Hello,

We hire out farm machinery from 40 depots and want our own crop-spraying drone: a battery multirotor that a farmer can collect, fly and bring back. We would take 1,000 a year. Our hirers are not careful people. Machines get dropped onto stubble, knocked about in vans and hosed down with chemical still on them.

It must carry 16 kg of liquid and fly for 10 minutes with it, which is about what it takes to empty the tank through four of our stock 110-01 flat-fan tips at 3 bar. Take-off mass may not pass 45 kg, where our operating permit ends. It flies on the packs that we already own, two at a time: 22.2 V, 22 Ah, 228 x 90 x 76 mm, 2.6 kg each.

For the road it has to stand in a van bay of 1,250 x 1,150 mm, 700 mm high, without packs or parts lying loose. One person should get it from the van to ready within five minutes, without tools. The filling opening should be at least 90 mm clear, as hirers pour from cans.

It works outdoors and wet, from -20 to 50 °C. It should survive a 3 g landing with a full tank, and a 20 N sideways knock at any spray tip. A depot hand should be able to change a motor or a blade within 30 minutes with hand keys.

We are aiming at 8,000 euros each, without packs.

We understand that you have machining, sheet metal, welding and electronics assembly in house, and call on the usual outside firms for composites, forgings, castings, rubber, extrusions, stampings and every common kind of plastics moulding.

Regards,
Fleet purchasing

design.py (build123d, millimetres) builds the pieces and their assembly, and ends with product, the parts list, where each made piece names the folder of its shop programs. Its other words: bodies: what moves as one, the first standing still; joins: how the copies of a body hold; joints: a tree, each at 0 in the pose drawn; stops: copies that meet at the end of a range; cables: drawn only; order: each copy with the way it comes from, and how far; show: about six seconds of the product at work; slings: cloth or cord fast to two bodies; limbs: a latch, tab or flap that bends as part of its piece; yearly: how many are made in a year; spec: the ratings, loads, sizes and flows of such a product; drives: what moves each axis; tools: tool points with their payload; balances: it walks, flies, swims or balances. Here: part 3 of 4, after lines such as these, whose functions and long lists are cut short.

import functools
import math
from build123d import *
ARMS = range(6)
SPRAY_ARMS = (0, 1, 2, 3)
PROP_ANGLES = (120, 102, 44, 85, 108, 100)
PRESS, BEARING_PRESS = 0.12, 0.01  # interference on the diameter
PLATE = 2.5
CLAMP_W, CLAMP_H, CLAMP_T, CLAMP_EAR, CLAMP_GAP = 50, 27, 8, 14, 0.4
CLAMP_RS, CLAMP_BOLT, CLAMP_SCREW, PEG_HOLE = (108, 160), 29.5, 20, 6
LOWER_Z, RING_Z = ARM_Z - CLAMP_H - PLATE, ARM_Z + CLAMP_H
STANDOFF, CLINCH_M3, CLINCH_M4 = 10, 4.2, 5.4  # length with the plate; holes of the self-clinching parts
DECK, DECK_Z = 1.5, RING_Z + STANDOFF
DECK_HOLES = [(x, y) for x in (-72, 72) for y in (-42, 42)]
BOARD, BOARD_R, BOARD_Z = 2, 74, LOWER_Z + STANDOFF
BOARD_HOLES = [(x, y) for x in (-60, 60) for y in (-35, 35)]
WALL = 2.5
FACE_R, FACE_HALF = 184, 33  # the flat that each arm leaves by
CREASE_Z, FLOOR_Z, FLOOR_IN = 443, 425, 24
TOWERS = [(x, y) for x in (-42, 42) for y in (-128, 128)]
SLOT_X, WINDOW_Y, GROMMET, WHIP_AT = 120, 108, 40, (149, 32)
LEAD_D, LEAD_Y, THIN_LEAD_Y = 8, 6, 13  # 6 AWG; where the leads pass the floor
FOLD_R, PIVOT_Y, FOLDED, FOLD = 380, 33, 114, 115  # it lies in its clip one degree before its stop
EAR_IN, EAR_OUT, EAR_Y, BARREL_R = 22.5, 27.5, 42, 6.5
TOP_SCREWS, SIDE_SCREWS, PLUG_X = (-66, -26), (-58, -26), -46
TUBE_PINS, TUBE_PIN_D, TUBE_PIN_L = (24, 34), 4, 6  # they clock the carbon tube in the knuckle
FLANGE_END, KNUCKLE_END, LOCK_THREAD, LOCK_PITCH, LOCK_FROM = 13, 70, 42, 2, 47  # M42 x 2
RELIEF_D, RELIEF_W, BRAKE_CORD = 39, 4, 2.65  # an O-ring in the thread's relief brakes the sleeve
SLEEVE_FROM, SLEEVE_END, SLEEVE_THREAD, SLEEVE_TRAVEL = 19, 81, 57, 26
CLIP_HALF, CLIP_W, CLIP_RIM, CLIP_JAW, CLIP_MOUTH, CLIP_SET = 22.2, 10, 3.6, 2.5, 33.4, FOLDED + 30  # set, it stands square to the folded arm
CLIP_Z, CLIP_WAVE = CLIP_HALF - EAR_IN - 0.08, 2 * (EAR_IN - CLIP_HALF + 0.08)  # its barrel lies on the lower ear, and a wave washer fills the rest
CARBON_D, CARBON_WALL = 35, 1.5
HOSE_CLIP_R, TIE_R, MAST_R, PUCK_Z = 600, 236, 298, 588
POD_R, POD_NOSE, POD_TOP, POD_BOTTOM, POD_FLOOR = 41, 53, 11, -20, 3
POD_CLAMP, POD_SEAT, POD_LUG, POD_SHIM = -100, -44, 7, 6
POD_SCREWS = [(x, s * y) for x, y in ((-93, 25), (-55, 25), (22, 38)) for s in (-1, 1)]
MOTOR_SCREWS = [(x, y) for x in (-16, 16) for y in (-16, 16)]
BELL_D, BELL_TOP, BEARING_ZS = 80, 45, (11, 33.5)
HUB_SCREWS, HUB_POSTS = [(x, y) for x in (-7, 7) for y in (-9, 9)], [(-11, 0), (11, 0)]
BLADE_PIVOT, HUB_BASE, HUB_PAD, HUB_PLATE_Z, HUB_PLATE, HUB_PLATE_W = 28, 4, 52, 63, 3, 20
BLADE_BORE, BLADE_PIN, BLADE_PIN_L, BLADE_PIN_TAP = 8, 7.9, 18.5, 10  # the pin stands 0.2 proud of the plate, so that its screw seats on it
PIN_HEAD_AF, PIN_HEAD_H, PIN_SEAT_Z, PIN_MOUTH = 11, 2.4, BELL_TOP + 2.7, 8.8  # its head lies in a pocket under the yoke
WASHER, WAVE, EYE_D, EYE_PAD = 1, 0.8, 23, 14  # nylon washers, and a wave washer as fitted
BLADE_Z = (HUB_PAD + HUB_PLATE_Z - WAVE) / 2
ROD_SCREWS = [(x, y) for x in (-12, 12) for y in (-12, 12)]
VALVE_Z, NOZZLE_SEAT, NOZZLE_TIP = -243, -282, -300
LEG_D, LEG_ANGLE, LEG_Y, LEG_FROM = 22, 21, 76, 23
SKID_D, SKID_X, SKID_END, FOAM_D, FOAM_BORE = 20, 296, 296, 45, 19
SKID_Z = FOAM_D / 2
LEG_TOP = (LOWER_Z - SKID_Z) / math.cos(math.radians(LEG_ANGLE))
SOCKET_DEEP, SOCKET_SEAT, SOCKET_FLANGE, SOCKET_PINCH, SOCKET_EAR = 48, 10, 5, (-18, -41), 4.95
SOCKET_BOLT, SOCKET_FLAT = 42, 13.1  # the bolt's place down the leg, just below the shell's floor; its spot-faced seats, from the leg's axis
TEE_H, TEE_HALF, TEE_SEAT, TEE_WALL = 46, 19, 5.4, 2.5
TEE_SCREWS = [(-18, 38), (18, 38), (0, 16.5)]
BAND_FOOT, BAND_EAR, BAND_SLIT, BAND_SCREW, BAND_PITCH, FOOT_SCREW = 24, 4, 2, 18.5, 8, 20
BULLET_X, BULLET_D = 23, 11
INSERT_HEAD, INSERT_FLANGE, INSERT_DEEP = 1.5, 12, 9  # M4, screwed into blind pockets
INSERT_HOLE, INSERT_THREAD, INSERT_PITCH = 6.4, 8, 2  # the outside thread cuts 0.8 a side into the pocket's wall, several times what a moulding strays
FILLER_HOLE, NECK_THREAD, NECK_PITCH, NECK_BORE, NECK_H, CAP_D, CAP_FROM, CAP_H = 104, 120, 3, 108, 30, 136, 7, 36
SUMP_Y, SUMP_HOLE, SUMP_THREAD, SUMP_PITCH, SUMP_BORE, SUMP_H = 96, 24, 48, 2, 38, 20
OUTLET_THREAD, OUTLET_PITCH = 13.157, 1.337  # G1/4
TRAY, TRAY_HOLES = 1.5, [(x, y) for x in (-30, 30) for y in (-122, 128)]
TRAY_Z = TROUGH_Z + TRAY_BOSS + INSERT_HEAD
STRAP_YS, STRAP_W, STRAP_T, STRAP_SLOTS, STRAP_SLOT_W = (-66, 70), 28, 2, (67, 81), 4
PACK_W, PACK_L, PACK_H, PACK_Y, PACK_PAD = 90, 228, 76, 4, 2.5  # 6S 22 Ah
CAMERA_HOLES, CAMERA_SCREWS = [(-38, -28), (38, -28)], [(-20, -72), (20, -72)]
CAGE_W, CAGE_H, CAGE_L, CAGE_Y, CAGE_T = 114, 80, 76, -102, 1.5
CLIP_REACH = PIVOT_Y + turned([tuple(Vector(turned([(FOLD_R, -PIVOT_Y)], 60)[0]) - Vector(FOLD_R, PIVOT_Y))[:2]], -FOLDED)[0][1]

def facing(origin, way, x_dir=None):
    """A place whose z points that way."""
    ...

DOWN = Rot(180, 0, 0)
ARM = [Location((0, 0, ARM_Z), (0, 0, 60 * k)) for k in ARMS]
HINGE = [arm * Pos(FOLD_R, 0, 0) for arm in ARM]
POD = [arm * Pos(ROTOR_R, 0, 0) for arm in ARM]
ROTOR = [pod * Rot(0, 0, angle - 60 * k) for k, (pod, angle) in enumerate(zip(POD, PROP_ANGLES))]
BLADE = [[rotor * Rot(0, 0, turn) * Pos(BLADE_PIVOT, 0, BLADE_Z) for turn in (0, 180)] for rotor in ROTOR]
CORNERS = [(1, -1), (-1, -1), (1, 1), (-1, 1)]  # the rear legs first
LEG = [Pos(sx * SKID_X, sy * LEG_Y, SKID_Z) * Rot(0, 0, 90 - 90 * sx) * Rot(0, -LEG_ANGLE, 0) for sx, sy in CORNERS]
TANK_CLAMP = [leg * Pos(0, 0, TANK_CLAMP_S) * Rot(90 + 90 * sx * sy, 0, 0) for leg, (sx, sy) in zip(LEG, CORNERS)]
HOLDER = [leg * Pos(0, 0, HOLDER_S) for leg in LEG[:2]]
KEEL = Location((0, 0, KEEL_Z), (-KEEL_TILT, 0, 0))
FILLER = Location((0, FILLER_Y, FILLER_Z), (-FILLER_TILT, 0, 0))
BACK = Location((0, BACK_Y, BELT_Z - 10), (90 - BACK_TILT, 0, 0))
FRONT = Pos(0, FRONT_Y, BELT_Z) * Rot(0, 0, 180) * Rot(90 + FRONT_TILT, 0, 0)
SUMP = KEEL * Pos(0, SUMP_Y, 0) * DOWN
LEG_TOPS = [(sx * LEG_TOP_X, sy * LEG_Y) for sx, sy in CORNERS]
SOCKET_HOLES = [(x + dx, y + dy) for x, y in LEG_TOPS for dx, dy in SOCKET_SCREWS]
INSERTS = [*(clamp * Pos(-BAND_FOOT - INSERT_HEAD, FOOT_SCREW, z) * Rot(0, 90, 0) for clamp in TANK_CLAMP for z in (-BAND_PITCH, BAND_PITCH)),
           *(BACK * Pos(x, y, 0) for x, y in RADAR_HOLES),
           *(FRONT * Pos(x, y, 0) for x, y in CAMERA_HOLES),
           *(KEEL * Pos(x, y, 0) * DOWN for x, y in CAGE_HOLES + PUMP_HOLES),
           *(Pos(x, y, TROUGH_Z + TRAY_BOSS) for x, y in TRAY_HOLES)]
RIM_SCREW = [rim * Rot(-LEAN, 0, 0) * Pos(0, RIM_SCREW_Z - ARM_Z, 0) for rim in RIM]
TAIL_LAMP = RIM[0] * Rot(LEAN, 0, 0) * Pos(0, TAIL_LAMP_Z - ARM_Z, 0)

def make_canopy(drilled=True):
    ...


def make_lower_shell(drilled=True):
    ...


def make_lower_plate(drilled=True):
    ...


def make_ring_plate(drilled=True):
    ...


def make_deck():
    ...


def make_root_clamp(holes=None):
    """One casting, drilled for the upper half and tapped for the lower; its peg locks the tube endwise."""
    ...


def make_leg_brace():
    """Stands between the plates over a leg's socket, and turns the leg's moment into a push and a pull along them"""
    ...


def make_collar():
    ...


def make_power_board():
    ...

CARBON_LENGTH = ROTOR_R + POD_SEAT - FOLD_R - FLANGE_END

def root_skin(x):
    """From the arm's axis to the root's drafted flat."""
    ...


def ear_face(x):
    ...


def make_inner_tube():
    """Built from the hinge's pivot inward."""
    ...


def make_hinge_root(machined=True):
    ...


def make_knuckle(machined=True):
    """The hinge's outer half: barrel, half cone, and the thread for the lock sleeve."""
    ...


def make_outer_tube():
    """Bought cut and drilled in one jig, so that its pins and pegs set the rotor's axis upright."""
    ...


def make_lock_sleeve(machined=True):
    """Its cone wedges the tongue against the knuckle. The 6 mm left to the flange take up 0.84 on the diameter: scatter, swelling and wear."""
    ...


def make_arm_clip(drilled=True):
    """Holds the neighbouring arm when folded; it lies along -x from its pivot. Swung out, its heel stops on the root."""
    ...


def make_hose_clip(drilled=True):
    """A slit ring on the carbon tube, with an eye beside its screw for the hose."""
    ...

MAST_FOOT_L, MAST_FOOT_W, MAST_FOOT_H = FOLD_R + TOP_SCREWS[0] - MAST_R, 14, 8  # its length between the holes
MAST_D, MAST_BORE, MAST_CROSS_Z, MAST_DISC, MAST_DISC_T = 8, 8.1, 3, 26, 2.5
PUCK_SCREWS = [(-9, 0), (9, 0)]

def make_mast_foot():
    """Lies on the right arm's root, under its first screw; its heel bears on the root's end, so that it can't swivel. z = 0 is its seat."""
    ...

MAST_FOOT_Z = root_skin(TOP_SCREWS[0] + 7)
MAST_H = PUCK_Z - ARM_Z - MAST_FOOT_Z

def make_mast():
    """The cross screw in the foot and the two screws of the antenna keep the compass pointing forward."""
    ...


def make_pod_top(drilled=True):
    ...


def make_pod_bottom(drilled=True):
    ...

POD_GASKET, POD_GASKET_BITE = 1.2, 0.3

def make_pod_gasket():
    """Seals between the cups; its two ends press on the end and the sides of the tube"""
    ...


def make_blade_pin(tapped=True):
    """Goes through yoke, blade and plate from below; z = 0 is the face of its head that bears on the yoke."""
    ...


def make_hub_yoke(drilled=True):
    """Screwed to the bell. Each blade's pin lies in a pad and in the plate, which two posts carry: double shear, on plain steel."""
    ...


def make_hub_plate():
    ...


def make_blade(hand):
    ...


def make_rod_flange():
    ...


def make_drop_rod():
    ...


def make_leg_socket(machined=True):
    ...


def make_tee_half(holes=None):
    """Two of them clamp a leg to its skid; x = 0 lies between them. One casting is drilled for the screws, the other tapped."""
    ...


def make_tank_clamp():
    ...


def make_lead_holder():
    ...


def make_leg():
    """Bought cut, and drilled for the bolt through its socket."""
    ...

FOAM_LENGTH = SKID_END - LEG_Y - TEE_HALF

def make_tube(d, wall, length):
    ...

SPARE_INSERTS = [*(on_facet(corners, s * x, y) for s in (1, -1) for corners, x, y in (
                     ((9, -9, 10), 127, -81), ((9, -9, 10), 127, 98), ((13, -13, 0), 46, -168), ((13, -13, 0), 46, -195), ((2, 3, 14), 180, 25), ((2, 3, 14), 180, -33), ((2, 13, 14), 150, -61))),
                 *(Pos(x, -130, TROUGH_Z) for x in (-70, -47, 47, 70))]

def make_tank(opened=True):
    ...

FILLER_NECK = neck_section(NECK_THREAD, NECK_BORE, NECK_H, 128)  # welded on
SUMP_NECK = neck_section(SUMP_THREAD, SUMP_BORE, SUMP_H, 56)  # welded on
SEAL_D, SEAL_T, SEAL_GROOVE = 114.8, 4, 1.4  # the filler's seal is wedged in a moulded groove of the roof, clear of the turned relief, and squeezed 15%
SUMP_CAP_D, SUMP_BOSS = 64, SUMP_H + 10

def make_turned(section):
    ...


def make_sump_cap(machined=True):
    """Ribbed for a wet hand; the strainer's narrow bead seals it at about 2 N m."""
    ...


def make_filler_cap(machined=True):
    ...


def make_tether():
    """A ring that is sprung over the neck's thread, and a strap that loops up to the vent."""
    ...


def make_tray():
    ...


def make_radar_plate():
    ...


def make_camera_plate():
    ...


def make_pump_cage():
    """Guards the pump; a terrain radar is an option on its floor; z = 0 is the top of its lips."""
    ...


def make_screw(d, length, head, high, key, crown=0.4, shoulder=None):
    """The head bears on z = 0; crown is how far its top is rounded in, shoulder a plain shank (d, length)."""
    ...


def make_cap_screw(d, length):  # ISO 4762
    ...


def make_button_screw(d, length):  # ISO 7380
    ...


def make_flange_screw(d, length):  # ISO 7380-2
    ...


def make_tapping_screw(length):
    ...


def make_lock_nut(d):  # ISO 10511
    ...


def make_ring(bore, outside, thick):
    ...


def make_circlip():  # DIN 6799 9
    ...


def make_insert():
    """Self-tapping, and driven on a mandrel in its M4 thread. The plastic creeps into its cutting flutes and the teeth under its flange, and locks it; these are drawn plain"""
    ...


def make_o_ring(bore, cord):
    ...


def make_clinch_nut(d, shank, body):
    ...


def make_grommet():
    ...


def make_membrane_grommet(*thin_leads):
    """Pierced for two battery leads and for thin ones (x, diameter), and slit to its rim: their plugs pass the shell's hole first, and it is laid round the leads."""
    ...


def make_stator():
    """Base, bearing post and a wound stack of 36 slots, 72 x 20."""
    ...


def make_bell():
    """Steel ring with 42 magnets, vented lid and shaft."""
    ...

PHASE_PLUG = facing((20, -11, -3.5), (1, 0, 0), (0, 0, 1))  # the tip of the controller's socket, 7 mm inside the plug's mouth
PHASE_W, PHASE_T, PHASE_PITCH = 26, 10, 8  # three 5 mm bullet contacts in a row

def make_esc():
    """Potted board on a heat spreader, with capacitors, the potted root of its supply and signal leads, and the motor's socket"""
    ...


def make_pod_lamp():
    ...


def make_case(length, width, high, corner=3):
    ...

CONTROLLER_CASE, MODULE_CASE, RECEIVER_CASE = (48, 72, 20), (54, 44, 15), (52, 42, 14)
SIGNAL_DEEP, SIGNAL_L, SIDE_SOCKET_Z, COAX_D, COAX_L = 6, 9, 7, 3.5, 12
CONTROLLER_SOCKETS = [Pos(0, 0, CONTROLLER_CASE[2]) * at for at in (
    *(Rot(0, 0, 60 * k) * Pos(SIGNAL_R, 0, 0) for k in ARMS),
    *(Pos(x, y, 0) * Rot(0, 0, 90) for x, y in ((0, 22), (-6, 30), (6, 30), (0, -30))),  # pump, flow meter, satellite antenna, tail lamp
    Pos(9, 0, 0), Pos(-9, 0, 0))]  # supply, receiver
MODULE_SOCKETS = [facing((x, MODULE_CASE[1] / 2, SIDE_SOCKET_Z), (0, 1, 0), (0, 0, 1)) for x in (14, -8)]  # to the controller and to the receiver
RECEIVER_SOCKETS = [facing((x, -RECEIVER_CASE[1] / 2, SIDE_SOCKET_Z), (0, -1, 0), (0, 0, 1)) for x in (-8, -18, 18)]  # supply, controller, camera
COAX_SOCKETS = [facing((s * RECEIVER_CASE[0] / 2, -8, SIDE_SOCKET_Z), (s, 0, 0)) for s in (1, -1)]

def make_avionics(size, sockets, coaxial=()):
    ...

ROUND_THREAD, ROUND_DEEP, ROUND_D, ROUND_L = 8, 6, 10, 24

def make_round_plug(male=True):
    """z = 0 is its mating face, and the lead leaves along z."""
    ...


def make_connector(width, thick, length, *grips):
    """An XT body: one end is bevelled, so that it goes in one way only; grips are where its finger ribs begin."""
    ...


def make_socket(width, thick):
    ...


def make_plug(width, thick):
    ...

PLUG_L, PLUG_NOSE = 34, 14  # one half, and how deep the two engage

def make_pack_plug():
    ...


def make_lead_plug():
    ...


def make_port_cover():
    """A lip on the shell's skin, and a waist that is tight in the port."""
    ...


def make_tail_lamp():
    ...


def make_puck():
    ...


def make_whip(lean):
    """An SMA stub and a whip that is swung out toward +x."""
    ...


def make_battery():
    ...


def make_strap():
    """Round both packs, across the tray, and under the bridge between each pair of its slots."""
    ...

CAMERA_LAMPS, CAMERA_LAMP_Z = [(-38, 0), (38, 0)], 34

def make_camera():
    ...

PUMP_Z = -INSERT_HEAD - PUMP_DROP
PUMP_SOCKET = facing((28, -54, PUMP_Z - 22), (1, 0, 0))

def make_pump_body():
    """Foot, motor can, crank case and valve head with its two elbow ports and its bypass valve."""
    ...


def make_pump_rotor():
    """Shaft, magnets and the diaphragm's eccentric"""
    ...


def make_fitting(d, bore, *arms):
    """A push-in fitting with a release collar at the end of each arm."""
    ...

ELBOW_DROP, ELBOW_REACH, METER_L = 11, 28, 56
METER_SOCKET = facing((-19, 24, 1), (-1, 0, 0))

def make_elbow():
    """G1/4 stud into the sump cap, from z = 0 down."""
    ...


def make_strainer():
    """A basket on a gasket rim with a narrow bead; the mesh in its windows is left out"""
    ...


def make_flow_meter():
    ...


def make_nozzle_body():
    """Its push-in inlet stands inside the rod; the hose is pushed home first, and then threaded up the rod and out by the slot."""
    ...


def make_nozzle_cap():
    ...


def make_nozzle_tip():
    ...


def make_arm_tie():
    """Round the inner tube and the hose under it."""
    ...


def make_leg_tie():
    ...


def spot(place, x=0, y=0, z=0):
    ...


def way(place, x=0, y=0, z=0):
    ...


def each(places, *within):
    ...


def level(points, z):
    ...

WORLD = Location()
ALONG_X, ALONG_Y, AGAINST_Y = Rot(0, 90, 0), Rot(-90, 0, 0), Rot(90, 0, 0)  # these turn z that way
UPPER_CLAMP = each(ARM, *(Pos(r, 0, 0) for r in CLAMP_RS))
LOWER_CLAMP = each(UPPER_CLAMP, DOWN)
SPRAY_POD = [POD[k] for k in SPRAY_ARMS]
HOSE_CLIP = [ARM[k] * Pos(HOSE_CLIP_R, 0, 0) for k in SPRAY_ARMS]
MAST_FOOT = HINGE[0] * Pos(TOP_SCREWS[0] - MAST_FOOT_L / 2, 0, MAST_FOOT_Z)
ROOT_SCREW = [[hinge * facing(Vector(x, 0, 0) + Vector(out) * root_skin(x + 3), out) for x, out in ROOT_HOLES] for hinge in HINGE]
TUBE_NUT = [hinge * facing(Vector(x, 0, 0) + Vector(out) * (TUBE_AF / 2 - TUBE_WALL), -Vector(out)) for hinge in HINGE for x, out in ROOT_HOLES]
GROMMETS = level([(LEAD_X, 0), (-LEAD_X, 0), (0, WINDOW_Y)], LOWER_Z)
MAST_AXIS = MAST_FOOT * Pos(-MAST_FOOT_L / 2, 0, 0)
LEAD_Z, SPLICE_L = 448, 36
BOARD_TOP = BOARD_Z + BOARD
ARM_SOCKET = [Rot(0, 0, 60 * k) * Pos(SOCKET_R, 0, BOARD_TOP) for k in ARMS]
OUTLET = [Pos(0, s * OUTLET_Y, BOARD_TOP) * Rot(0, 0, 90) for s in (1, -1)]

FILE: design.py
DECK_TOP = DECK_Z + DECK
TAPE = 1
AVIONICS = [Pos(0, 0, BOARD_TOP), Pos(0, -52, DECK_TOP), Pos(0, 52, DECK_TOP)]  # controller, power module, receiver
CONTROLLER, MODULE, RECEIVER = each(AVIONICS, Pos(0, 0, TAPE))
SIGNAL_PLUG = each([*each([CONTROLLER], *CONTROLLER_SOCKETS), *each([MODULE], *MODULE_SOCKETS), *each([RECEIVER], *RECEIVER_SOCKETS)], Pos(0, 0, -SIGNAL_DEEP))
COAX_PLUG = each(each([RECEIVER], *COAX_SOCKETS), Pos(0, 0, -SIGNAL_DEEP))
LEG_BOLT = [leg * Pos(0, 0, LEG_TOP - SOCKET_BOLT) * Rot(-90 * sx * sy, 0, 0) for leg, (sx, sy) in zip(LEG, CORNERS)]  # z points away from the antennas
SKID = [Pos(s * SKID_X, 0, SKID_Z) for s in (1, -1)]
SKID_ENDS = each(SKID, ALONG_Y, AGAINST_Y)
PACK = [Pos(s * (PACK_W / 2 + 1), PACK_Y, TRAY_Z + TRAY + PACK_PAD) for s in (1, -1)]
PACK_END = PACK_Y - PACK_L / 2
CAMERA = FRONT * Pos(0, CAMERA_SCREWS[0][1] + 8, INSERT_HEAD + TRAY)
ELBOW = SUMP * Pos(0, 0, SUMP_BOSS) * Rot(0, 0, -35)
METER = ELBOW * Pos(0, ELBOW_REACH, ELBOW_DROP)
CAMERA_TAIL = facing((22, 222, 120), (1, 0, 0))  # the socket on the camera's own short lead hangs behind it
ROUND_PLUG = [KEEL * PUMP_SOCKET, METER * METER_SOCKET, CAMERA_TAIL]
COUPLING = [pod * Pos(-54, 0, -62) * Rot(0, 34, 0) for pod in SPRAY_POD]
MAIN_TEE = Pos(-42, 146, 102)
SIDE_TEE = [Pos(s * 100, 146, 122) * Rot(0, -s * 32, 0) for s in (1, -1)]
LEG_TIE = [Pos(sx * SKID_X, LEG_Y, SKID_Z) * Rot(0, -sx * LEG_ANGLE, 0) * Pos(0, 0, s) for sx in (1, -1) for s in (282, 396)]
WHIP = [Pos(WHIP_AT[0], WHIP_AT[1], FLOOR_Z), Pos(-WHIP_AT[0], WHIP_AT[1], FLOOR_Z) * Rot(0, 0, 190)]
BULLET = [holder * Pos(BULLET_X, 0, z) for holder in HOLDER for z in (BAND_PITCH, -BAND_PITCH)]  # plus above minus
PACK_PLUG = [facing((135, -214, 337), (0.9, 0.3, 0.15), (-0.3, 0.9, 0)), facing((-62, -232, 240), (-0.45, -0.3, -0.85)) * Rot(0, 0, 60)]
LEAD_PLUG = [PACK_PLUG[0] * Pos(0, 0, 2 * PLUG_L - PLUG_NOSE) * Rot(0, 180, 0), facing((-165, -203, 353), (0.55, -0.75, -0.35))]
BALANCE = [facing((-28, -142, 343), (-0.5, -0.4, -0.7)), facing((-84, -156, 322), (-0.5, -0.5, -0.6))]
TANK_SCREW = [at * Pos(0, 0, INSERT_HEAD + thick) for at, thick in zip(INSERTS, [3] * 8 + [TRAY] * 10 + [3] * 4 + [TRAY] * 4)]

if __name__ == "__main__":
    upper_clamp, lower_clamp = make_root_clamp((4.5, CLAMP_EAR)), make_root_clamp((4, 10))
    collar, inner_tube, root, knuckle, sleeve, clip = make_collar(), make_inner_tube(), make_hinge_root(), make_knuckle(), make_lock_sleeve(), make_arm_clip()
    pod_top, pod_bottom, gasket, stator, bell, esc, lamp = make_pod_top(), make_pod_bottom(), make_pod_gasket(), make_stator(), make_bell(), make_esc(), make_pod_lamp()
    yoke, hub_plate, blade_ccw, blade_cw = make_hub_yoke(), make_hub_plate(), make_blade(1), make_blade(-1)
    socket, outer_tee, inner_tee, tank_clamp, holder = make_leg_socket(), make_tee_half(3.4), make_tee_half(3), make_tank_clamp(), make_lead_holder()
    m3x8, m3x10, m3x14, m3x16, m4x8, m4x10, m4x20, m4x65 = (make_cap_screw(*size) for size in ((3, 8), (3, 10), (3, 14), (3, 16), (4, 8), (4, 10), (4, 20), (4, 65)))
    m4x8_button, m4x10_flanged, m5x8_flanged, tapping = make_button_screw(4, 8), make_flange_screw(4, 10), make_flange_screw(5, 8), make_tapping_screw(9.5)
    clinch3, clinch4, grommet = make_clinch_nut(3, CLINCH_M3, 6.3), make_clinch_nut(4, CLINCH_M4, 7.9), make_grommet()
    nut3, nut4, nut5 = make_lock_nut(3), make_lock_nut(4), make_lock_nut(5)
    pivot, blade_pin, tube_pin = make_screw(5, 64.5, 10, 4.5, 3, shoulder=(5.98, 55)), make_blade_pin(), make_ring(2.6, TUBE_PIN_D + PRESS / 3, TUBE_PIN_L)
    brace, brake_ring, phase_plug, signal_plug = make_leg_brace(), make_o_ring(RELIEF_D, BRAKE_CORD), make_plug(PHASE_W, PHASE_T), make_connector(8, 3, SIGNAL_L)
    round_plug, coax_plug, camera_lens = make_round_plug(), make_ring(1, COAX_D, COAX_L), make_turned([(0, 0), (13, 0), (13, 1.5), (9, 2.5), (0, 2.8)])
    standoff, insert, circlip = make_ring(3, CLINCH_M3, STANDOFF), make_insert(), make_circlip()
    inner_ring, outer_ring, shim = make_ring(12, 15.8, 6), make_ring(16, 24, 6), make_ring(12.1, 15.8, 1)
    blade_washer, blade_spring, wave_washer, limiter = make_ring(8.4, 16, WASHER), make_ring(8.4, 15, WAVE), make_ring(4.3, 9, CLIP_WAVE), make_ring(3.2, POD_SHIM, 2 * CLAMP_GAP)
    blank = make_turned([(0, -4), (4.7, -4), (4.7, 0), (8, 0), (7, 2), (0, 2.5)])
    carbon, leg, leg_bolt = make_outer_tube(), make_leg(), make_cap_screw(3, 35)
    skid, foam = make_tube(SKID_D, 1.5, 2 * SKID_END - 4), make_ring(FOAM_BORE, FOAM_D, FOAM_LENGTH)
    skid_plug = make_turned([(0, -12), (SKID_D / 2 - 1.3, -12), (SKID_D / 2 - 1.3, 0), (SKID_D / 2 - 0.1, 0), (SKID_D / 2 - 0.1, 3), (0, 3.5)])
    hose_clip, flange, drop_rod, arm_tie, leg_tie = make_hose_clip(), make_rod_flange(), make_drop_rod(), make_arm_tie(), make_leg_tie()
    nozzle, nozzle_cap, tip = make_nozzle_body(), make_nozzle_cap(), make_nozzle_tip()
    coupling, hose_tee = make_fitting(14, 8, (20, 0, 0), (-20, 0, 0)), make_fitting(14, 8, (21, 0, 0), (-21, 0, 0), (0, -21, 0))
    xt60_socket, xt60_plug, xt30_socket, xt30_plug = make_socket(15.6, 8.2), make_plug(15.6, 8.2), make_socket(10.2, 5.2), make_plug(10.2, 5.2)
    pack_plug, lead_plug = make_pack_plug(), make_lead_plug()
    balance, battery, strap = make_connector(22, 6, 20), make_battery(), make_strap()
    bullet = make_turned([(0, -28), (4, -28), (6.2, -22), (6.2, -2), (BULLET_D / 2, -2), (BULLET_D / 2, 2), (BULLET_D / 2 + 0.35, 2), (5.3, 5), (5.3, 22), (4, 28), (0, 28)])
    tape, pad, sma_nut = make_case(40, 36, TAPE), make_case(75, 100, PACK_PAD), make_ring(6.4, 9, 2)
    assembly = Compound(children=[
        Pos(0, 0, LOWER_Z) * make_lower_plate(),  # Lower plate-1
        Pos(0, 0, RING_Z) * make_ring_plate(),  # Ring plate-1
        Pos(0, 0, DECK_Z) * make_deck(),  # Deck-1
        WORLD * make_lower_shell(),  # Lower shell-1
        WORLD * make_canopy(),  # Canopy-1
        *[at * tapping for at in RIM_SCREW],  # Canopy screw
        *[at * DOWN * m3x8 for at in level(TOWERS, LOWER_Z - WALL)],  # Shell screw
        TAIL_LAMP * make_tail_lamp(),  # Tail lamp-1
        WORLD * make_port_cover(),  # Port cover-1
        WHIP[0] * make_whip(32),  # Control antenna-1
        WHIP[1] * make_whip(15),  # Video antenna-1
        *[at * sma_nut for at in each(WHIP, Pos(0, 0, WALL))],  # Antenna nut
        *[at * clinch3 for at in level(TOWERS, LOWER_Z + PLATE)],  # Shell nut
        *[at * grommet for at in GROMMETS],  # Grommet
        Pos(SLOT_X, 0, FLOOR_Z) * make_membrane_grommet((-8, 4), (0, 3), (8, 3)),  # Right shell grommet-1
        Pos(-SLOT_X, 0, FLOOR_Z) * make_membrane_grommet((0, 2)),  # Left shell grommet-1
        *[at * lower_clamp for at in LOWER_CLAMP],  # Lower clamp half
        *[at * upper_clamp for at in UPPER_CLAMP],  # Upper clamp half
        *[at * Pos(0, s * CLAMP_BOLT, CLAMP_EAR) * m4x20 for at in UPPER_CLAMP for s in (1, -1)],  # Clamp screw
        *[at * Pos(0, s * CLAMP_SCREW, CLAMP_H + PLATE) * m4x10 for at in LOWER_CLAMP + UPPER_CLAMP for s in (1, -1)],  # Plate screw
        Pos(0, 0, BOARD_Z) * make_power_board(),  # Power board-1
        Pos(-SPLICE_L / 2, 0, LEAD_Z) * ALONG_X * make_ring(LEAD_D, 11, SPLICE_L),  # Series splice-1
        *[at * standoff for at in level(BOARD_HOLES, LOWER_Z) + level(DECK_HOLES, RING_Z)],  # Standoff
        *[at * m3x8 for at in level(BOARD_HOLES, BOARD_TOP) + level(DECK_HOLES, DECK_TOP)],  # Standoff screw
        *[at * xt60_socket for at in ARM_SOCKET],  # Arm socket
        *[at * Pos(0, 0, 6) * xt60_plug for at in ARM_SOCKET],  # Arm plug
        *[at * xt30_socket for at in OUTLET],  # Outlet socket
        *[at * Pos(0, 0, 6) * xt30_plug for at in OUTLET],  # Outlet plug
        *[at * tape for at in AVIONICS],  # Foam tape
        CONTROLLER * make_avionics(CONTROLLER_CASE, CONTROLLER_SOCKETS),  # Flight controller-1
        MODULE * make_avionics(MODULE_CASE, MODULE_SOCKETS),  # Power module-1
        RECEIVER * make_avionics(RECEIVER_CASE, RECEIVER_SOCKETS, COAX_SOCKETS),  # Receiver-1
        *[at * signal_plug for at in SIGNAL_PLUG],  # Signal plug
        *[at * coax_plug for at in COAX_PLUG],  # Antenna plug
        *[at * inner_tube for at in HINGE],  # Inner tube
        *[at * collar for at in each(ARM, Pos(FACE_R, 0, 0) * ALONG_X)],  # Arm collar
        *[at * root for at in HINGE],  # Hinge root
        *[at * clinch4 for at in TUBE_NUT],  # Tube nut
        *[at * m4x8_button for arm in ROOT_SCREW for at in arm if at is not ROOT_SCREW[0][0]],  # Root screw
        *[at * blank for at in each(HINGE, Pos(PLUG_X, 0, root_skin(PLUG_X + 5)))],  # Blanking plug
        *[at * knuckle for at in HINGE],  # Hinge knuckle
        *[at * pivot for at in each(HINGE, Pos(0, PIVOT_Y, EAR_OUT - 0.08))],  # Pivot screw
        *[at * nut5 for at in each(HINGE, Pos(0, PIVOT_Y, -EAR_OUT - 0.08) * DOWN)],  # Pivot nut
        *[at * sleeve for at in HINGE],  # Lock sleeve
        *[at * brake_ring for at in each(HINGE, Pos(LOCK_FROM + RELIEF_W / 2, 0, 0) * ALONG_X)],  # Sleeve ring
        *[at * clip for at in each(HINGE, Pos(0, -PIVOT_Y, 0))],  # Arm clip
        *[at * wave_washer for at in each(HINGE, Pos(0, -PIVOT_Y, CLIP_Z + CLIP_HALF))],  # Clip washer
        *[at * m4x65 for at in each(HINGE, Pos(0, -PIVOT_Y, ear_face(-3)))],  # Clip bolt
        *[at * nut4 for at in each(HINGE, Pos(0, -PIVOT_Y, -ear_face(-3)) * DOWN)],  # Clip nut
        *[at * carbon for at in HINGE],  # Outer tube
        *[at * tube_pin for at in each(HINGE, *(Pos(x, CARBON_D / 2 - CARBON_WALL, 0) * ALONG_Y for x in TUBE_PINS))],  # Tube pin
        *[at * pod_top for at in POD],  # Pod top
        *[at * pod_bottom for at in POD],  # Pod bottom
        *[at * gasket for at in each(POD, Pos(0, 0, -POD_GASKET / 2))],  # Pod gasket
        *[at * limiter for at in each(POD, *level(POD_SCREWS[-2:], -CLAMP_GAP))],  # Gasket limiter
        *[at * m3x14 for at in each(POD, *(Pos(x, y, -POD_LUG) * DOWN for x, y in POD_SCREWS))],  # Pod screw
        *[at * esc for at in POD],  # Motor controller
        *[at * phase_plug for at in each(POD, PHASE_PLUG * Pos(0, 0, 7) * Rot(0, 180, 0))],  # Motor plug
        *[at * lamp for at in POD],  # Pod lamp
        *[at * stator for at in POD],  # Motor stator

        *[at * m4x8 for at in each(POD, *(Pos(x, y, POD_TOP - POD_FLOOR) * DOWN for x, y in MOTOR_SCREWS))],  # Motor screw
        *[at * outer_ring for at in each(POD, *(Pos(0, 0, z) for z in BEARING_ZS))],  # Bearing outer ring
        *[at * inner_ring for at in each(POD, *(Pos(0, 0, z) for z in BEARING_ZS))],  # Bearing inner ring
        *[at * bell for at in ROTOR],  # Motor bell
        *[at * shim for at in each(POD, Pos(0, 0, BEARING_ZS[0] - 1))],  # Shaft shim
        *[at * circlip for at in each(POD, Pos(0, 0, BEARING_ZS[0] - 2.1))],  # Shaft clip
        *[at * yoke for at in ROTOR],  # Hub yoke
        *[at * hub_plate for at in each(ROTOR, Pos(0, 0, HUB_PLATE_Z))],  # Hub plate
        *[at * m3x8 for at in each(ROTOR, *level(HUB_SCREWS, BELL_TOP + HUB_BASE))],  # Hub screw
        *[at * m4x10 for at in each(ROTOR, *level(HUB_POSTS, HUB_PLATE_Z + HUB_PLATE))],  # Post screw
        *[at * blade_pin for pair in BLADE for at in each(pair, Pos(0, 0, PIN_SEAT_Z - BLADE_Z))],  # Blade pin
        *[at * blade_cw for pair in BLADE[0::2] for at in pair],  # Clockwise blade
        *[at * blade_ccw for pair in BLADE[1::2] for at in pair],  # Anticlockwise blade
        *[at * blade_washer for z in (HUB_PAD, HUB_PLATE_Z - WAVE - WASHER) for pair in BLADE for at in each(pair, Pos(0, 0, z - BLADE_Z))],  # Blade washer
        *[at * blade_spring for pair in BLADE for at in each(pair, Pos(0, 0, HUB_PLATE_Z - WAVE - BLADE_Z))],  # Blade wave washer
        *[at * m5x8_flanged for pair in BLADE for at in each(pair, Pos(0, 0, PIN_SEAT_Z + BLADE_PIN_L - BLADE_Z))],  # Blade screw
        MAST_FOOT * make_mast_foot(),  # Mast foot-1
        HINGE[0] * Pos(TOP_SCREWS[0], 0, MAST_FOOT_Z + 4) * make_cap_screw(4, 12),  # Mast screw-1
        MAST_AXIS * make_mast(),  # Antenna mast-1
        MAST_AXIS * Pos(0, -MAST_FOOT_W / 2, MAST_CROSS_Z) * AGAINST_Y * m3x10,  # Mast cross screw-1
        MAST_AXIS * Pos(0, 0, MAST_H) * make_puck(),  # Satellite antenna-1
        *[MAST_AXIS * at * DOWN * m3x8 for at in level(PUCK_SCREWS, MAST_H - MAST_DISC_T)],  # Antenna screw
        *[at * socket for at in each(LEG, Pos(0, 0, LEG_TOP))],  # Leg socket
        *[at * brace for at in level(LEG_TOPS, LOWER_Z + PLATE)],  # Leg brace
        *[at * m4x65 for at in level(SOCKET_HOLES, RING_Z + PLATE)],  # Socket screw
        *[at * leg for at in each(LEG, Pos(0, 0, LEG_FROM))],  # Leg
        *[at * m3x16 for at in each(LEG, Pos(SOCKET_PINCH[0], -SOCKET_EAR, LEG_TOP + SOCKET_PINCH[1]) * AGAINST_Y)],  # Leg screw
        *[at * nut3 for at in each(LEG, Pos(SOCKET_PINCH[0], SOCKET_EAR, LEG_TOP + SOCKET_PINCH[1]) * ALONG_Y)],  # Leg nut
        *[at * leg_bolt for at in each(LEG_BOLT, Pos(0, 0, SOCKET_FLAT))],  # Leg bolt
        *[at * nut3 for at in each(LEG_BOLT, Pos(0, 0, -SOCKET_FLAT) * DOWN)],  # Leg bolt nut
        *[at * outer_tee for at in LEG],  # Outer tee half
        *[at * Rot(0, 0, 180) * inner_tee for at in LEG],  # Inner tee half
        *[at * m3x10 for at in each(LEG, *(Pos(TEE_SEAT, y, z) * ALONG_X for y, z in TEE_SCREWS))],  # Tee screw
        *[at * skid for at in each(SKID, ALONG_Y * Pos(0, 0, 2 - SKID_END))],  # Skid
        *[at * foam for at in each(SKID_ENDS, Pos(0, 0, SKID_END - FOAM_LENGTH))],  # Skid sleeve
        *[at * skid_plug for at in each(SKID_ENDS, Pos(0, 0, SKID_END - 2))],  # Skid plug
        *[at * tank_clamp for at in TANK_CLAMP],  # Tank clamp
        *[at * holder for at in HOLDER],  # Lead holder
        *[at * m3x14 for at in each(TANK_CLAMP, *(Pos(BAND_SCREW, BAND_EAR, z) * ALONG_Y for z in (-BAND_PITCH, BAND_PITCH))) + each(HOLDER, Pos(-BAND_SCREW, BAND_EAR, 0) * ALONG_Y)],  # Band screw
        *[at * nut3 for at in each(TANK_CLAMP, *(Pos(BAND_SCREW, -BAND_EAR, z) * AGAINST_Y for z in (-BAND_PITCH, BAND_PITCH))) + each(HOLDER, Pos(-BAND_SCREW, -BAND_EAR, 0) * AGAINST_Y)],  # Band nut
        *[at * ALONG_Y * bullet for at in BULLET],  # Bullet connector
        WORLD * make_tank(),  # Tank-1
        *[at * insert for at in INSERTS + SPARE_INSERTS],  # Tank insert
        *[at * m4x10_flanged for at in TANK_SCREW],  # Tank screw
        FILLER * make_turned(FILLER_NECK),  # Filler neck-1
        FILLER * Pos(0, 0, NECK_H) * make_ring(NECK_BORE, SEAL_D, SEAL_T),  # Filler seal-1
        FILLER * make_filler_cap(),  # Filler cap-1
        FILLER * make_tether(),  # Cap tether-1
        FILLER * Pos(0, 0, CAP_H) * make_turned([(1, -6.5), (1.7, -6.5), (2.4, -4), (2, -4), (2, 0), (15, 0), (15, 6), (13.5, 7.5), (3, 7.5), (3, 9), (3.7, 9), (2.8, 11.5), (1, 11.5)]),  # Cap vent-1
        SUMP * make_turned(SUMP_NECK),  # Sump neck-1
        SUMP * Pos(0, 0, SUMP_H) * make_strainer(),  # Strainer-1
        SUMP * make_sump_cap(),  # Sump cap-1
        ELBOW * make_elbow(),  # Outlet elbow-1
        METER * make_flow_meter(),  # Flow meter-1
        KEEL * make_pump_body(),  # Pump body-1
        KEEL * make_pump_rotor(),  # Pump rotor-1
        KEEL * Pos(0, CAGE_Y, -INSERT_HEAD) * make_pump_cage(),  # Pump cage-1
        BACK * Pos(0, 0, INSERT_HEAD) * make_radar_plate(),  # Radar plate-1
        FRONT * Pos(0, 0, INSERT_HEAD) * make_camera_plate(),  # Camera plate-1
        CAMERA * make_camera(),  # Camera-1
        *[CAMERA * at * camera_lens for at in level(CAMERA_LAMPS, CAMERA_LAMP_Z)],  # Camera lamp
        CAMERA_TAIL * DOWN * make_round_plug(male=False),  # Camera socket-1
        *[at * round_plug for at in ROUND_PLUG],  # Harness plug
        *[FRONT * Pos(x, y, INSERT_HEAD) * DOWN * m3x8 for x, y in CAMERA_SCREWS],  # Camera screw
        Pos(0, 0, TRAY_Z) * make_tray(),  # Battery tray-1
        *[at * Pos(0, 0, -PACK_PAD) * pad for at in PACK],  # Battery pad
        *[at * battery for at in PACK],  # Battery
        *[Pos(0, y, TRAY_Z) * strap for y in STRAP_YS],  # Battery strap
        *[at * pack_plug for at in PACK_PLUG],  # Battery plug
        *[at * lead_plug for at in LEAD_PLUG],  # Lead plug
        *[at * balance for at in BALANCE],  # Balance plug
        *[at * flange for at in SPRAY_POD],  # Rod flange
        *[at * m3x8 for at in each(SPRAY_POD, *(Pos(x, y, POD_BOTTOM - 4) * DOWN for x, y in ROD_SCREWS))],  # Flange screw
        *[at * drop_rod for at in SPRAY_POD],  # Drop rod
        *[at * nozzle for at in SPRAY_POD],  # Nozzle body
        *[at * nozzle_cap for at in SPRAY_POD],  # Nozzle cap
        *[at * tip for at in SPRAY_POD],  # Nozzle tip
        *[at * hose_clip for at in HOSE_CLIP],  # Hose clip
        *[at * tapping for at in each(HOSE_CLIP, Pos(0, 2.6, -25) * ALONG_Y)],  # Hose clip screw
        *[at * coupling for at in COUPLING],  # Hose coupling
        *[at * hose_tee for at in (MAIN_TEE, *SIDE_TEE)],  # Hose tee
        *[ARM[k] * Pos(TIE_R, 0, 0) * arm_tie for k in SPRAY_ARMS],  # Arm tie
        *[at * leg_tie for at in LEG_TIE],  # Leg tie
    ])


# ---- The product

def of(name, first=1, count=1):
    return [f"{name}-{first + i}" for i in range(count)]


def nth(name, k, each_has=1):
    """The copies of a piece that belong to arm, leg or rotor k."""
    return of(name, k * each_has + 1, each_has)


def blades(k):
    return nth("Anticlockwise blade" if k % 2 else "Clockwise blade", k // 2, 2)


def made(folder, material, finish, **more):
    return {"folder": folder, "material": material, "finish": finish, **more}


def bought(name, finish, material, grams, **more):
    return {"bought": name, "finish": finish, "material": material, "grams": grams, **more}


def standard(name, finish="stainless steel"):
    return {"bought": name, "finish": finish}


def thread(male, d, pitch, start, end):
    return {"male": male, "d": d, "pitch": pitch, "from": list(start), "to": list(end)}


def round_thread(socket):
    return thread(False, ROUND_THREAD, 1, spot(socket), spot(socket, z=-ROUND_DEEP - 1))


BLACK, ANODISED = "#1c1d20 paint", "#1c1d20 anodised"
NYLON, CARBON, BLUE, YELLOW = "#222326 plastic", "#303236 plastic", "#2f6cc4 paint", "#e6b030 plastic"
CAST, PLATE_METAL, SHEET, PROFILE, FILLED = "aluminium A380", "aluminium 6061-T6", "aluminium 5052-H32", "aluminium 6063-T6", "PA6-GF30"
PIN_STEEL = "stainless steel 304"
CAMERA_UNIT = "pilot camera with two LED lamps 12 V 8 W"
MOTOR = "brushless outrunner motor, stator 72 x 20, 36 slots, 42 magnets, 100 rpm/V, 48 V, sensorless"
PUMP = "diaphragm pump with brushless motor 48 V 60 W, 5 L/min, built-in sensorless driver and 4 bar bypass valve"
PIECES = {
    "Lower plate": made("lower_plate", PLATE_METAL, ANODISED),
    "Ring plate": made("ring_plate", PLATE_METAL, ANODISED),
    "Deck": made("deck", SHEET, ANODISED),
    "Lower shell": made("lower_shell", "ASA", BLUE),
    "Canopy": made("canopy", "ASA", BLUE),
    "Lower clamp half": made("lower_clamp_half", CAST, BLACK),
    "Upper clamp half": made("upper_clamp_half", CAST, BLACK),
    "Power board": made("power_board", "FR4", "black plastic"),
    "Inner tube": made("inner_tube", PROFILE, ANODISED),
    "Arm collar": made("arm_collar", "rubber NBR", "black rubber"),
    "Hinge root": made("hinge_root", CAST, BLACK),
    "Hinge knuckle": made("hinge_knuckle", CAST, BLACK, threads=[thread(True, LOCK_THREAD, LOCK_PITCH, (KNUCKLE_END, 0, 0), (LOCK_FROM + RELIEF_W, 0, 0))]),
    "Lock sleeve": made("lock_sleeve", FILLED, NYLON, threads=[thread(False, LOCK_THREAD, LOCK_PITCH, (SLEEVE_THREAD, 0, 0), (SLEEVE_END, 0, 0))]),
    "Arm clip": made("arm_clip", "PA6", NYLON),
    "Pod top": made("pod_top", CAST, BLACK),
    "Pod bottom": made("pod_bottom", CAST, BLACK),
    "Pod gasket": made("pod_gasket", "foam", "black rubber"),
    "Hub yoke": made("hub_yoke", CAST, BLACK),
    "Hub plate": made("hub_plate", SHEET, ANODISED),
    "Blade pin": made("blade_pin", PIN_STEEL, "stainless steel", threads=[thread(False, 5, 0.8, (0, 0, BLADE_PIN_L), (0, 0, BLADE_PIN_L - BLADE_PIN_TAP))]),
    "Clockwise blade": made("clockwise_blade", FILLED, "#3a3c42 plastic"),
    "Anticlockwise blade": made("anticlockwise_blade", FILLED, "#3a3c42 plastic"),
    "Mast foot": made("mast_foot", "aluminium 6061-T6", ANODISED),
    "Antenna mast": made("antenna_mast", "aluminium 6061-T6", ANODISED),
    "Leg brace": made("leg_brace", PROFILE, ANODISED),
    "Leg socket": made("leg_socket", CAST, BLACK),
    "Outer tee half": made("outer_tee_half", CAST, BLACK),
    "Inner tee half": made("inner_tee_half", CAST, BLACK),
    "Skid sleeve": made("skid_sleeve", "foam", "#2a2b2d rubber"),
    "Tank clamp": made("tank_clamp", PROFILE, ANODISED),
    "Lead holder": made("lead_holder", PROFILE, ANODISED),
    "Tank": made("tank", "HDPE", "white plastic"),
    "Filler neck": made("filler_neck", "HDPE", "white plastic", threads=[thread(True, NECK_THREAD, NECK_PITCH, (0, 0, NECK_H), (0, 0, 9))]),
    "Filler seal": made("filler_seal", "rubber EPDM", "black rubber"),
    "Filler cap": made("filler_cap", "PP", NYLON, threads=[thread(False, NECK_THREAD, NECK_PITCH, (0, 0, CAP_FROM), (0, 0, NECK_H - 3))]),
    "Cap tether": made("cap_tether", "PP", NYLON, flexible=True),
    "Sump neck": made("sump_neck", "HDPE", "white plastic", threads=[thread(True, SUMP_THREAD, SUMP_PITCH, (0, 0, SUMP_H), (0, 0, 9))]),
    "Sump cap": made("sump_cap", "PP", "white plastic", threads=[thread(False, SUMP_THREAD, SUMP_PITCH, (0, 0, CAP_FROM), (0, 0, SUMP_H - 3))]),
    "Pump cage": made("pump_cage", SHEET, ANODISED),
    "Radar plate": made("radar_plate", SHEET, ANODISED),
    "Camera plate": made("camera_plate", SHEET, ANODISED),
    "Battery tray": made("battery_tray", SHEET, ANODISED),
    "Rod flange": made("rod_flange", FILLED, NYLON),
    "Drop rod": made("drop_rod", PROFILE, ANODISED),
    "Hose clip": made("hose_clip", FILLED, NYLON),

    "Outer tube": bought(f"carbon fibre tube 35 x 32, {CARBON_LENGTH} long, drilled", CARBON, "carbon fibre", 93),
    "Tube pin": bought("spring pin ISO 8752 4 x 6", "stainless steel", "stainless steel", 0.4),
    "Sleeve ring": standard(f"ORING {RELIEF_D}x{BRAKE_CORD}", "black rubber"),
    "Leg": bought("carbon fibre tube 22 x 19, 436 long, ground h9, drilled", CARBON, "carbon fibre", 65),
    "Skid": bought("carbon fibre tube 20 x 17, 588 long", CARBON, "carbon fibre", 79),
    "Skid plug": bought("tube end plug 20", "black rubber", "rubber EPDM", 4),
    "Blanking plug": bought("blanking plug 9", "black rubber", "rubber EPDM", 1),
    "Motor stator": bought(MOTOR, BLACK, "aluminium", 340,
                           threads=[thread(False, 4, 0.7, (x, y, POD_TOP), (x, y, 17.5)) for x, y in MOTOR_SCREWS]),
    "Motor bell": bought(MOTOR, BLACK, "steel", 175,
                         threads=[thread(False, 3, 0.5, (x, y, BELL_TOP), (x, y, 40.5)) for x, y in HUB_SCREWS]),
    "Bearing outer ring": standard("BEARING 6901"),
    "Bearing inner ring": standard("BEARING 6901"),
    "Shaft shim": bought("shim ring 12 x 16 x 1", "stainless steel", "stainless steel", 0.6),
    "Gasket limiter": bought("spacer washer 3.2 x 6 x 0.8", "aluminium", "aluminium", 0.05),
    "Shaft clip": standard("DIN6799 9"),
    "Motor controller": bought("potted field-oriented ESC 12S 80 A, with potted-in leads, sealed 80 A motor socket and 12 V 0.2 A lamp output", "dark green plastic", "potted board", 75),
    "Motor plug": bought("sealed keyed three-pole plug with 5 mm bullet contacts, 80 A continuous", YELLOW, "PA6", 10),
    "Signal plug": bought("keyed signal plug, 1.25 pitch, 3 A", "black plastic", "PA6", 0.5),
    "Pod lamp": bought("LED navigation lamp 12 V 1 W", "#d8d8d0 plastic", "PC", 5),
    "Tail lamp": bought("LED status lamp 5 V 0.5 W", "#b8bcc0 plastic", "PC", 6),
    "Flight controller": bought("flight controller with three IMUs and two barometers, 5 V 3 W", "aluminium", "aluminium", 90),
    "Power module": bought("power module 12S to 5 V and 12 V, 30 W, with voltage sensor", "aluminium", "aluminium", 45),
    "Receiver": bought("2.4 GHz control and video receiver 12 V 3 W", "black plastic", "ABS", 35),
    "Satellite antenna": bought("GNSS antenna with compass 5 V 0.5 W", "white plastic", "ASA", 45, threads=[thread(False, 3, 0.5, (x, y, 0), (x, y, 7)) for x, y in PUCK_SCREWS]),
    "Control antenna": bought("2.4 GHz SMA whip antenna, control link", NYLON, "TPE", 14, threads=[thread(True, 6.4, 0.7, (0, 0, 0), (0, 0, 6))]),
    "Video antenna": bought("2.4 GHz SMA whip antenna, video link", NYLON, "TPE", 14, threads=[thread(True, 6.4, 0.7, (0, 0, 0), (0, 0, 6))]),
    "Antenna nut": bought("SMA bulkhead nut 1/4-36", "brass", "brass", 0.5, threads=[thread(False, 6.4, 0.7, (0, 0, 0), (0, 0, 2))]),
    "Camera": bought(CAMERA_UNIT, NYLON, "ABS", 107, threads=[thread(False, 3, 0.5, (x, -8, 0), (x, -8, 8)) for x, _ in CAMERA_SCREWS]),
    "Camera lamp": bought(CAMERA_UNIT, "#e8e8dc plastic", "PC", 1.5),
    "Camera socket": bought("sealed keyed M8 cable socket, 60 V 4 A", NYLON, "TPU", 5, threads=[round_thread(WORLD * DOWN)]),
    "Harness plug": bought("sealed keyed M8 cable plug with coupling screw, 60 V 4 A", NYLON, "TPU", 5, threads=[thread(True, ROUND_THREAD, 1, (0, 0, 0), (0, 0, -ROUND_DEEP))]),
    "Antenna plug": bought("MMCX snap-on coaxial plug", "brass", "brass", 0.7),
    "Port cover": bought("oblong blanking plug 40 x 13", "black rubber", "rubber EPDM", 3),
    "Foam tape": bought("double-sided foam tape 40 x 36 x 1", "grey rubber", "foam", 1),
    "Arm socket": bought("XT60 socket", YELLOW, "PA6", 4),
    "Arm plug": bought("XT60 plug", YELLOW, "PA6", 4),
    "Outlet socket": bought("XT30 socket", YELLOW, "PA6", 1),
    "Outlet plug": bought("XT30 plug", YELLOW, "PA6", 1),
    "Battery plug": bought("keyed two-pole anti-spark plug with 8 mm bullet contacts, female, 150 A continuous", YELLOW, "PA6", 20),
    "Lead plug": bought("keyed two-pole anti-spark plug with 8 mm bullet contacts, male, 150 A continuous", YELLOW, "PA6", 18),
    "Series splice": bought("crimped copper butt splice for 6 AWG, in sealing heat-shrink", "black plastic", "copper", 12),
    **{f"{side} shell grommet": bought("split membrane grommet for a 40 hole in a 2.5 wall, pierced for its leads", "black rubber", "rubber EPDM", 6) for side in ("Right", "Left")},
    "Grommet": bought("open grommet 33 for a 40 hole in a 2.5 wall", "black rubber", "rubber EPDM", 4),
    "Balance plug": bought("7-pin balance plug with guard", "white plastic", "PA6", 3),
    "Bullet connector": bought("AS150 bullet connector pair", "#b02028 plastic", "PA6", 14),
    "Battery": bought("lithium polymer battery 6S 22.2 V 22 Ah with protection and thermistor", "#25262a plastic", "lithium polymer", 2600),  # bought with these inside
    "Battery pad": bought("self-adhesive non-slip foam pad 75 x 100 x 2.5", "black rubber", "foam", 3),
    "Battery strap": bought("hook-and-loop strap 28 x 2 x 600", "black fabric", "fabric", 16),
    "Pump body": bought(PUMP, NYLON, "PA6-GF30", 330, threads=[round_thread(PUMP_SOCKET)]),
    "Pump rotor": bought(PUMP, "steel", "steel", 90),
    "Flow meter": bought("turbine flow meter 12 mm, 5 V 0.1 W", "white plastic", "acetal (POM)", 35, threads=[round_thread(METER_SOCKET)]),
    "Outlet elbow": bought("push-in elbow G1/4 to 12 with sealing ring", NYLON, "acetal (POM)", 16, threads=[thread(True, OUTLET_THREAD, OUTLET_PITCH, (0, 0, 0), (0, 0, -7))]),
    "Strainer": bought("gasket strainer 47, 100 mesh", "stainless steel", "rubber EPDM", 6),
    "Cap vent": bought("snap-in tank vent valve 30", NYLON, "TPE", 5),
    "Hose coupling": bought("push-in straight coupling 8", "#23305c plastic", "acetal (POM)", 6),
    "Hose tee": bought("push-in tee 8", "#23305c plastic", "acetal (POM)", 9),
    "Nozzle body": bought("nozzle body with 8 mm push-in inlet, diaphragm check valve and 18 mm tube clamp", NYLON, "acetal (POM)", 36, threads=[thread(True, 20, 1.5, (0, 0, NOZZLE_SEAT), (0, 0, -270))]),
    "Nozzle cap": bought("nozzle wing cap", "#1fa56e plastic", "acetal (POM)", 8, threads=[thread(False, 20, 1.5, (0, 0, -270), (0, 0, NOZZLE_SEAT))]),
    "Nozzle tip": bought("flat-fan spray tip 110-01", "#1fa56e plastic", "acetal (POM)", 2),
    "Arm tie": bought("cable tie 4 x 250", "white plastic", "PA6", 1, flexible=True),
    "Leg tie": bought("cable tie 4 x 150", "white plastic", "PA6", 1, flexible=True),
    "Tank insert": bought(f"self-tapping insert for plastics M4 x {INSERT_DEEP}, outside thread {INSERT_THREAD} x {INSERT_PITCH}, serrated flange", "brass", "brass", 3.4,
                          threads=[thread(False, 4, 0.7, (0, 0, INSERT_HEAD), (0, 0, -INSERT_DEEP)), thread(True, INSERT_THREAD, -INSERT_PITCH, (0, 0, 0), (0, 0, -INSERT_DEEP))]),
    "Standoff": standard("STANDOFF M3x10"),
    "Shell nut": standard("CLINCH M3"),
    "Tube nut": standard("CLINCH M4"),
    "Pivot screw": bought("shoulder screw ISO 7379 6 x 55, M5", "stainless steel", "stainless steel", 16, threads=[thread(True, 5, 0.8, (0, 0, -55), (0, 0, -64.5))]),
    "Blade screw": bought("flanged button head screw M5 x 8, A2-70, thread lock", "blackened steel", "stainless steel", 2.4, threads=[thread(True, 5, 0.8, (0, 0, 0), (0, 0, -8))]),  # ISO 7380-2, 3 N m
    "Blade washer": bought("nylon washer 8.4 x 16 x 1", NYLON, "PA6", 0.2),
    "Blade wave washer": bought("wave spring washer 8.4 x 15, free height 1.6, 80 N at 0.8", "stainless steel", "stainless spring steel 301", 0.3),
    "Clip washer": bought("wave spring washer 4.3 x 9, free height 1.5, 150 N at 0.8", "stainless steel", "stainless spring steel 301", 0.2),
    "Canopy screw": standard("TAPPING 2.2x9.5", "blackened steel"),
    "Hose clip screw": standard("TAPPING 2.2x9.5"),
    "Antenna screw": standard("ISO4762 M3x8, nylon patch"),
    "Root screw": standard("ISO7380 M4x8, thread lock"),
    "Tank screw": bought("flanged button head screw M4 x 10, A2-70, weak thread lock", "stainless steel", "stainless steel", 1.6, threads=[thread(True, 4, 0.7, (0, 0, 0), (0, 0, -10))]),  # ISO 7380-2, 1 N m
    **{name: standard(f"ISO4762 {size}, thread lock") for name, size in (
        ("Standoff screw", "M3x8"), ("Flange screw", "M3x8"), ("Hub screw", "M3x8"), ("Tee screw", "M3x10"), ("Mast cross screw", "M3x10"), ("Pod screw", "M3x14"), ("Motor screw", "M4x8"),
        ("Plate screw", "M4x10"), ("Post screw", "M4x10"), ("Mast screw", "M4x12"), ("Clamp screw", "M4x20"), ("Socket screw", "M4x65"))},  # tube clamps take 0.5 N m on M3 and 1 N m on M4; plate and socket screws 2.5 N m
    **{name: standard(f"ISO4762 {size}") for name, size in (("Shell screw", "M3x8"), ("Camera screw", "M3x8"), ("Band screw", "M3x14"), ("Leg screw", "M3x16"), ("Leg bolt", "M3x35"), ("Clip bolt", "M4x65"))},
    **{name: standard(f"ISO10511 {size}") for name, size in (("Leg nut", "M3"), ("Leg bolt nut", "M3"), ("Band nut", "M3"), ("Clip nut", "M4"), ("Pivot nut", "M5"))},
}

UP, UNDER, FORE, AFT = [0, 0, 1], [0, 0, -1], [0, 1, 0], [0, -1, 0]
BODIES, JOINTS, STOPS, DRIVES = {"frame": ["Lower plate-1"]}, [], [], []
SLEEVE_TURN = 360 * SLEEVE_TRAVEL // LOCK_PITCH
ALONG_ARM = [(60 * k - PROP_ANGLES[k]) % 180 for k in ARMS]  # turns a propeller in line with its arm
for k in ARMS:
    n, after, beyond = k + 1, (k + 1) % 6, (k + 2) % 6
    spray = [c for name, count in (("Rod flange", 1), ("Flange screw", 4), ("Drop rod", 1), ("Nozzle body", 1), ("Nozzle cap", 1), ("Nozzle tip", 1), ("Hose clip", 1), ("Hose clip screw", 1), ("Hose coupling", 1))
             for c in nth(name, k, count) if k in SPRAY_ARMS]
    BODIES[f"arm {n}"] = spray + [c for name, count in (("Hinge knuckle", 1), ("Outer tube", 1), ("Tube pin", 2), ("Sleeve ring", 1), ("Pod top", 1), ("Pod bottom", 1), ("Pod gasket", 1), ("Gasket limiter", 2), ("Pod screw", 6), ("Motor controller", 1), ("Pod lamp", 1),
                                                        ("Motor plug", 1), ("Motor stator", 1), ("Motor screw", 4), ("Bearing outer ring", 2)) for c in nth(name, k, count)]
    BODIES[f"sleeve {n}"], BODIES[f"clip {n}"] = nth("Lock sleeve", k), nth("Arm clip", k)
    BODIES[f"rotor {n}"] = nth("Blade washer", k + 6, 2) + [c for name, count in (("Motor bell", 1), ("Bearing inner ring", 2), ("Shaft shim", 1), ("Shaft clip", 1), ("Hub yoke", 1), ("Hub plate", 1),
                                                                                  ("Hub screw", 4), ("Post screw", 2), ("Blade pin", 2), ("Blade screw", 2), ("Blade washer", 2), ("Blade wave washer", 2)) for c in nth(name, k, count)]
    JOINTS += [
        # An arm folds all the way only once the next one has begun to fold
        {"name": f"fold {n}", "type": "hinge", "on": "frame", "moves": f"arm {n}", "at": spot(HINGE[k], y=PIVOT_Y), "axis": UP, "range": [0, FOLD], "holds_by": [f"Lock sleeve-{n}", f"Hinge root-{n}"],
         "after": {f"lock {n}": SLEEVE_TURN, f"lock {after + 1}": SLEEVE_TURN, **{f"rotor {j + 1}": ALONG_ARM[j] for j in (k, after, beyond)}, f"fold {after + 1}": 65}},
        {"name": f"lock {n}", "type": "screw", "on": f"arm {n}", "moves": f"sleeve {n}", "at": spot(HINGE[k], SLEEVE_THREAD), "axis": way(HINGE[k], 1), "pitch": LOCK_PITCH, "range": [0, SLEEVE_TURN], "comes_out": True,
         "holds_by": [f"Sleeve ring-{n}", f"Lock sleeve-{n}"]},
        {"name": f"clip {n}", "type": "hinge", "on": "frame", "moves": f"clip {n}", "at": spot(HINGE[k], y=-PIVOT_Y), "axis": UP, "range": [-2, CLIP_SET], "holds_by": [f"Clip washer-{n}", f"Arm clip-{n}"]},
        {"name": f"rotor {n}", "type": "hinge", "on": f"arm {n}", "moves": f"rotor {n}", "at": spot(POD[k], z=BELL_TOP / 2), "axis": UP}]
    for i, side in enumerate("ab"):
        BODIES[f"blade {n}{side}"] = [blades(k)[i]]
        JOINTS.append({"name": f"blade {n}{side}", "type": "hinge", "on": f"rotor {n}", "moves": f"blade {n}{side}", "at": spot(BLADE[k][i]), "axis": UP, "range": [-110, 110],
                       "holds_by": [nth("Blade washer", k + 6, 2)[i], blades(k)[i]]})  # its wave washer sets the friction
    STOPS += [{"joint": f"fold {n}", "at": at, "between": [f"Hinge knuckle-{n}", f"Hinge root-{n}"]} for at in (0, FOLD)]
    STOPS.append({"joint": f"clip {n}", "at": CLIP_SET, "between": [f"Arm clip-{n}", f"Hinge root-{n}"]})
    DRIVES.append({"joint": f"rotor {n}", "by": [f"Motor stator-{n}", f"Motor bell-{n}"], "rated": 3.5, "peak": 6.5, "speed": 4400 * 6})
# A clip's jaws bend open as the tube passes their lips
JAW_ROOT, JAW_OPEN = 9 - CLIP_REACH, 3.6
JAWS = [{"name": f"{name} jaw {k + 1}", "of": f"Arm clip-{k + 1}", "box": [[-CLIP_REACH - 20, -CLIP_W, min(10 * s, 25 * s)], [JAW_ROOT, CLIP_W, max(10 * s, 25 * s)]],
         "at": spot(HINGE[k], JAW_ROOT, -PIVOT_Y, s * CARBON_D / 2), "axis": way(HINGE[k], y=s), "range": [0, JAW_OPEN]} for k in ARMS for name, s in (("upper", 1), ("lower", -1))]
BODIES["cap"] = ["Filler cap-1", "Cap vent-1", "Filler seal-1"]
JOINTS.append({"name": "filler", "type": "screw", "on": "frame", "moves": "cap", "at": spot(FILLER, z=NECK_H / 2), "axis": way(FILLER, z=1), "pitch": NECK_PITCH, "range": [0, 8 * 360], "comes_out": True})
BODIES["pump shaft"] = ["Pump rotor-1"]
JOINTS.append({"name": "pump", "type": "hinge", "on": "frame", "moves": "pump shaft", "at": spot(KEEL, 0, -100, PUMP_Z), "axis": way(KEEL, y=1)})
DRIVES.append({"joint": "pump", "by": ["Pump body-1", "Pump rotor-1"], "rated": 0.15, "peak": 0.4, "speed": 3000 * 6})


def joins(kind, firsts, seconds):
    """Each of the first copies with its share of the second."""
    return [[a, seconds[i * len(seconds) // len(firsts)], kind] for i, a in enumerate(firsts)]


def six(name):
    return of(name, 1, 6)


def four(name):
    return of(name, 1, 4)


SHELL_GROMMETS, ALL_INSERTS = ["Right shell grommet-1", "Left shell grommet-1"], of("Tank insert", 1, len(INSERTS + SPARE_INSERTS))
CONTROLLER_PLUGS = of("Signal plug", 1, len(CONTROLLER_SOCKETS))
MODULE_PLUGS = of("Signal plug", len(CONTROLLER_SOCKETS) + 1, len(MODULE_SOCKETS))
RECEIVER_PLUGS = of("Signal plug", len(CONTROLLER_SOCKETS + MODULE_SOCKETS) + 1, len(RECEIVER_SOCKETS))
JOINS = [
    *joins("clamp", of("Lower clamp half", 1, 12), six("Inner tube")), *joins("clamp", of("Upper clamp half", 1, 12), six("Inner tube")),
    *joins("press", of("Standoff", 1, 8), ["Lower plate-1", "Ring plate-1"]), *joins("press", four("Shell nut"), ["Lower plate-1"]), *joins("press", of("Tube nut", 1, 36), six("Inner tube")),
    *joins("snap", of("Grommet", 1, 3), ["Lower plate-1"]), *joins("snap", SHELL_GROMMETS, ["Lower shell-1"]),
    *joins("press", six("Arm collar"), six("Inner tube")), *joins("press", six("Blanking plug"), six("Hinge root")),
    *joins("glue", six("Outer tube"), six("Hinge knuckle")), *joins("press", of("Tube pin", 1, 12), six("Hinge knuckle")),
    *joins("clamp", six("Pod top"), six("Outer tube")), *joins("clamp", six("Pod bottom"), six("Outer tube")),
    *joins("glue", six("Motor controller"), six("Pod bottom")), *joins("glue", six("Pod lamp"), six("Pod bottom")),
    *joins("press", of("Bearing outer ring", 1, 12)[0::2], six("Motor stator")), *joins("press", of("Bearing inner ring", 1, 12), six("Motor bell")),
    *joins("glue", of("Bearing outer ring", 1, 12)[1::2], six("Motor stator")),  # anaerobic retaining compound, 180 C
    *joins("solder", six("Arm socket") + of("Outlet socket", 1, 2), ["Power board-1"]),
    # Plugs hold by their spring contacts
    *joins("press", six("Arm plug"), six("Arm socket")), *joins("press", of("Outlet plug", 1, 2), of("Outlet socket", 1, 2)), ["Lead plug-1", "Battery plug-1", "press"],
    *joins("press", six("Motor plug"), six("Motor controller")), *joins("press", of("Antenna plug", 1, 2), ["Receiver-1"]),
    *joins("press", CONTROLLER_PLUGS, ["Flight controller-1"]), *joins("press", MODULE_PLUGS, ["Power module-1"]), *joins("press", RECEIVER_PLUGS, ["Receiver-1"]),
    *joins("glue", of("Foam tape", 1, 3), ["Power board-1", "Deck-1", "Deck-1"]), *joins("glue", of("Foam tape", 1, 3), ["Flight controller-1", "Power module-1", "Receiver-1"]),
    *joins("glue", of("Battery pad", 1, 2), ["Battery tray-1"]), ["Tail lamp-1", "Lower shell-1", "glue"], ["Port cover-1", "Lower shell-1", "press"],
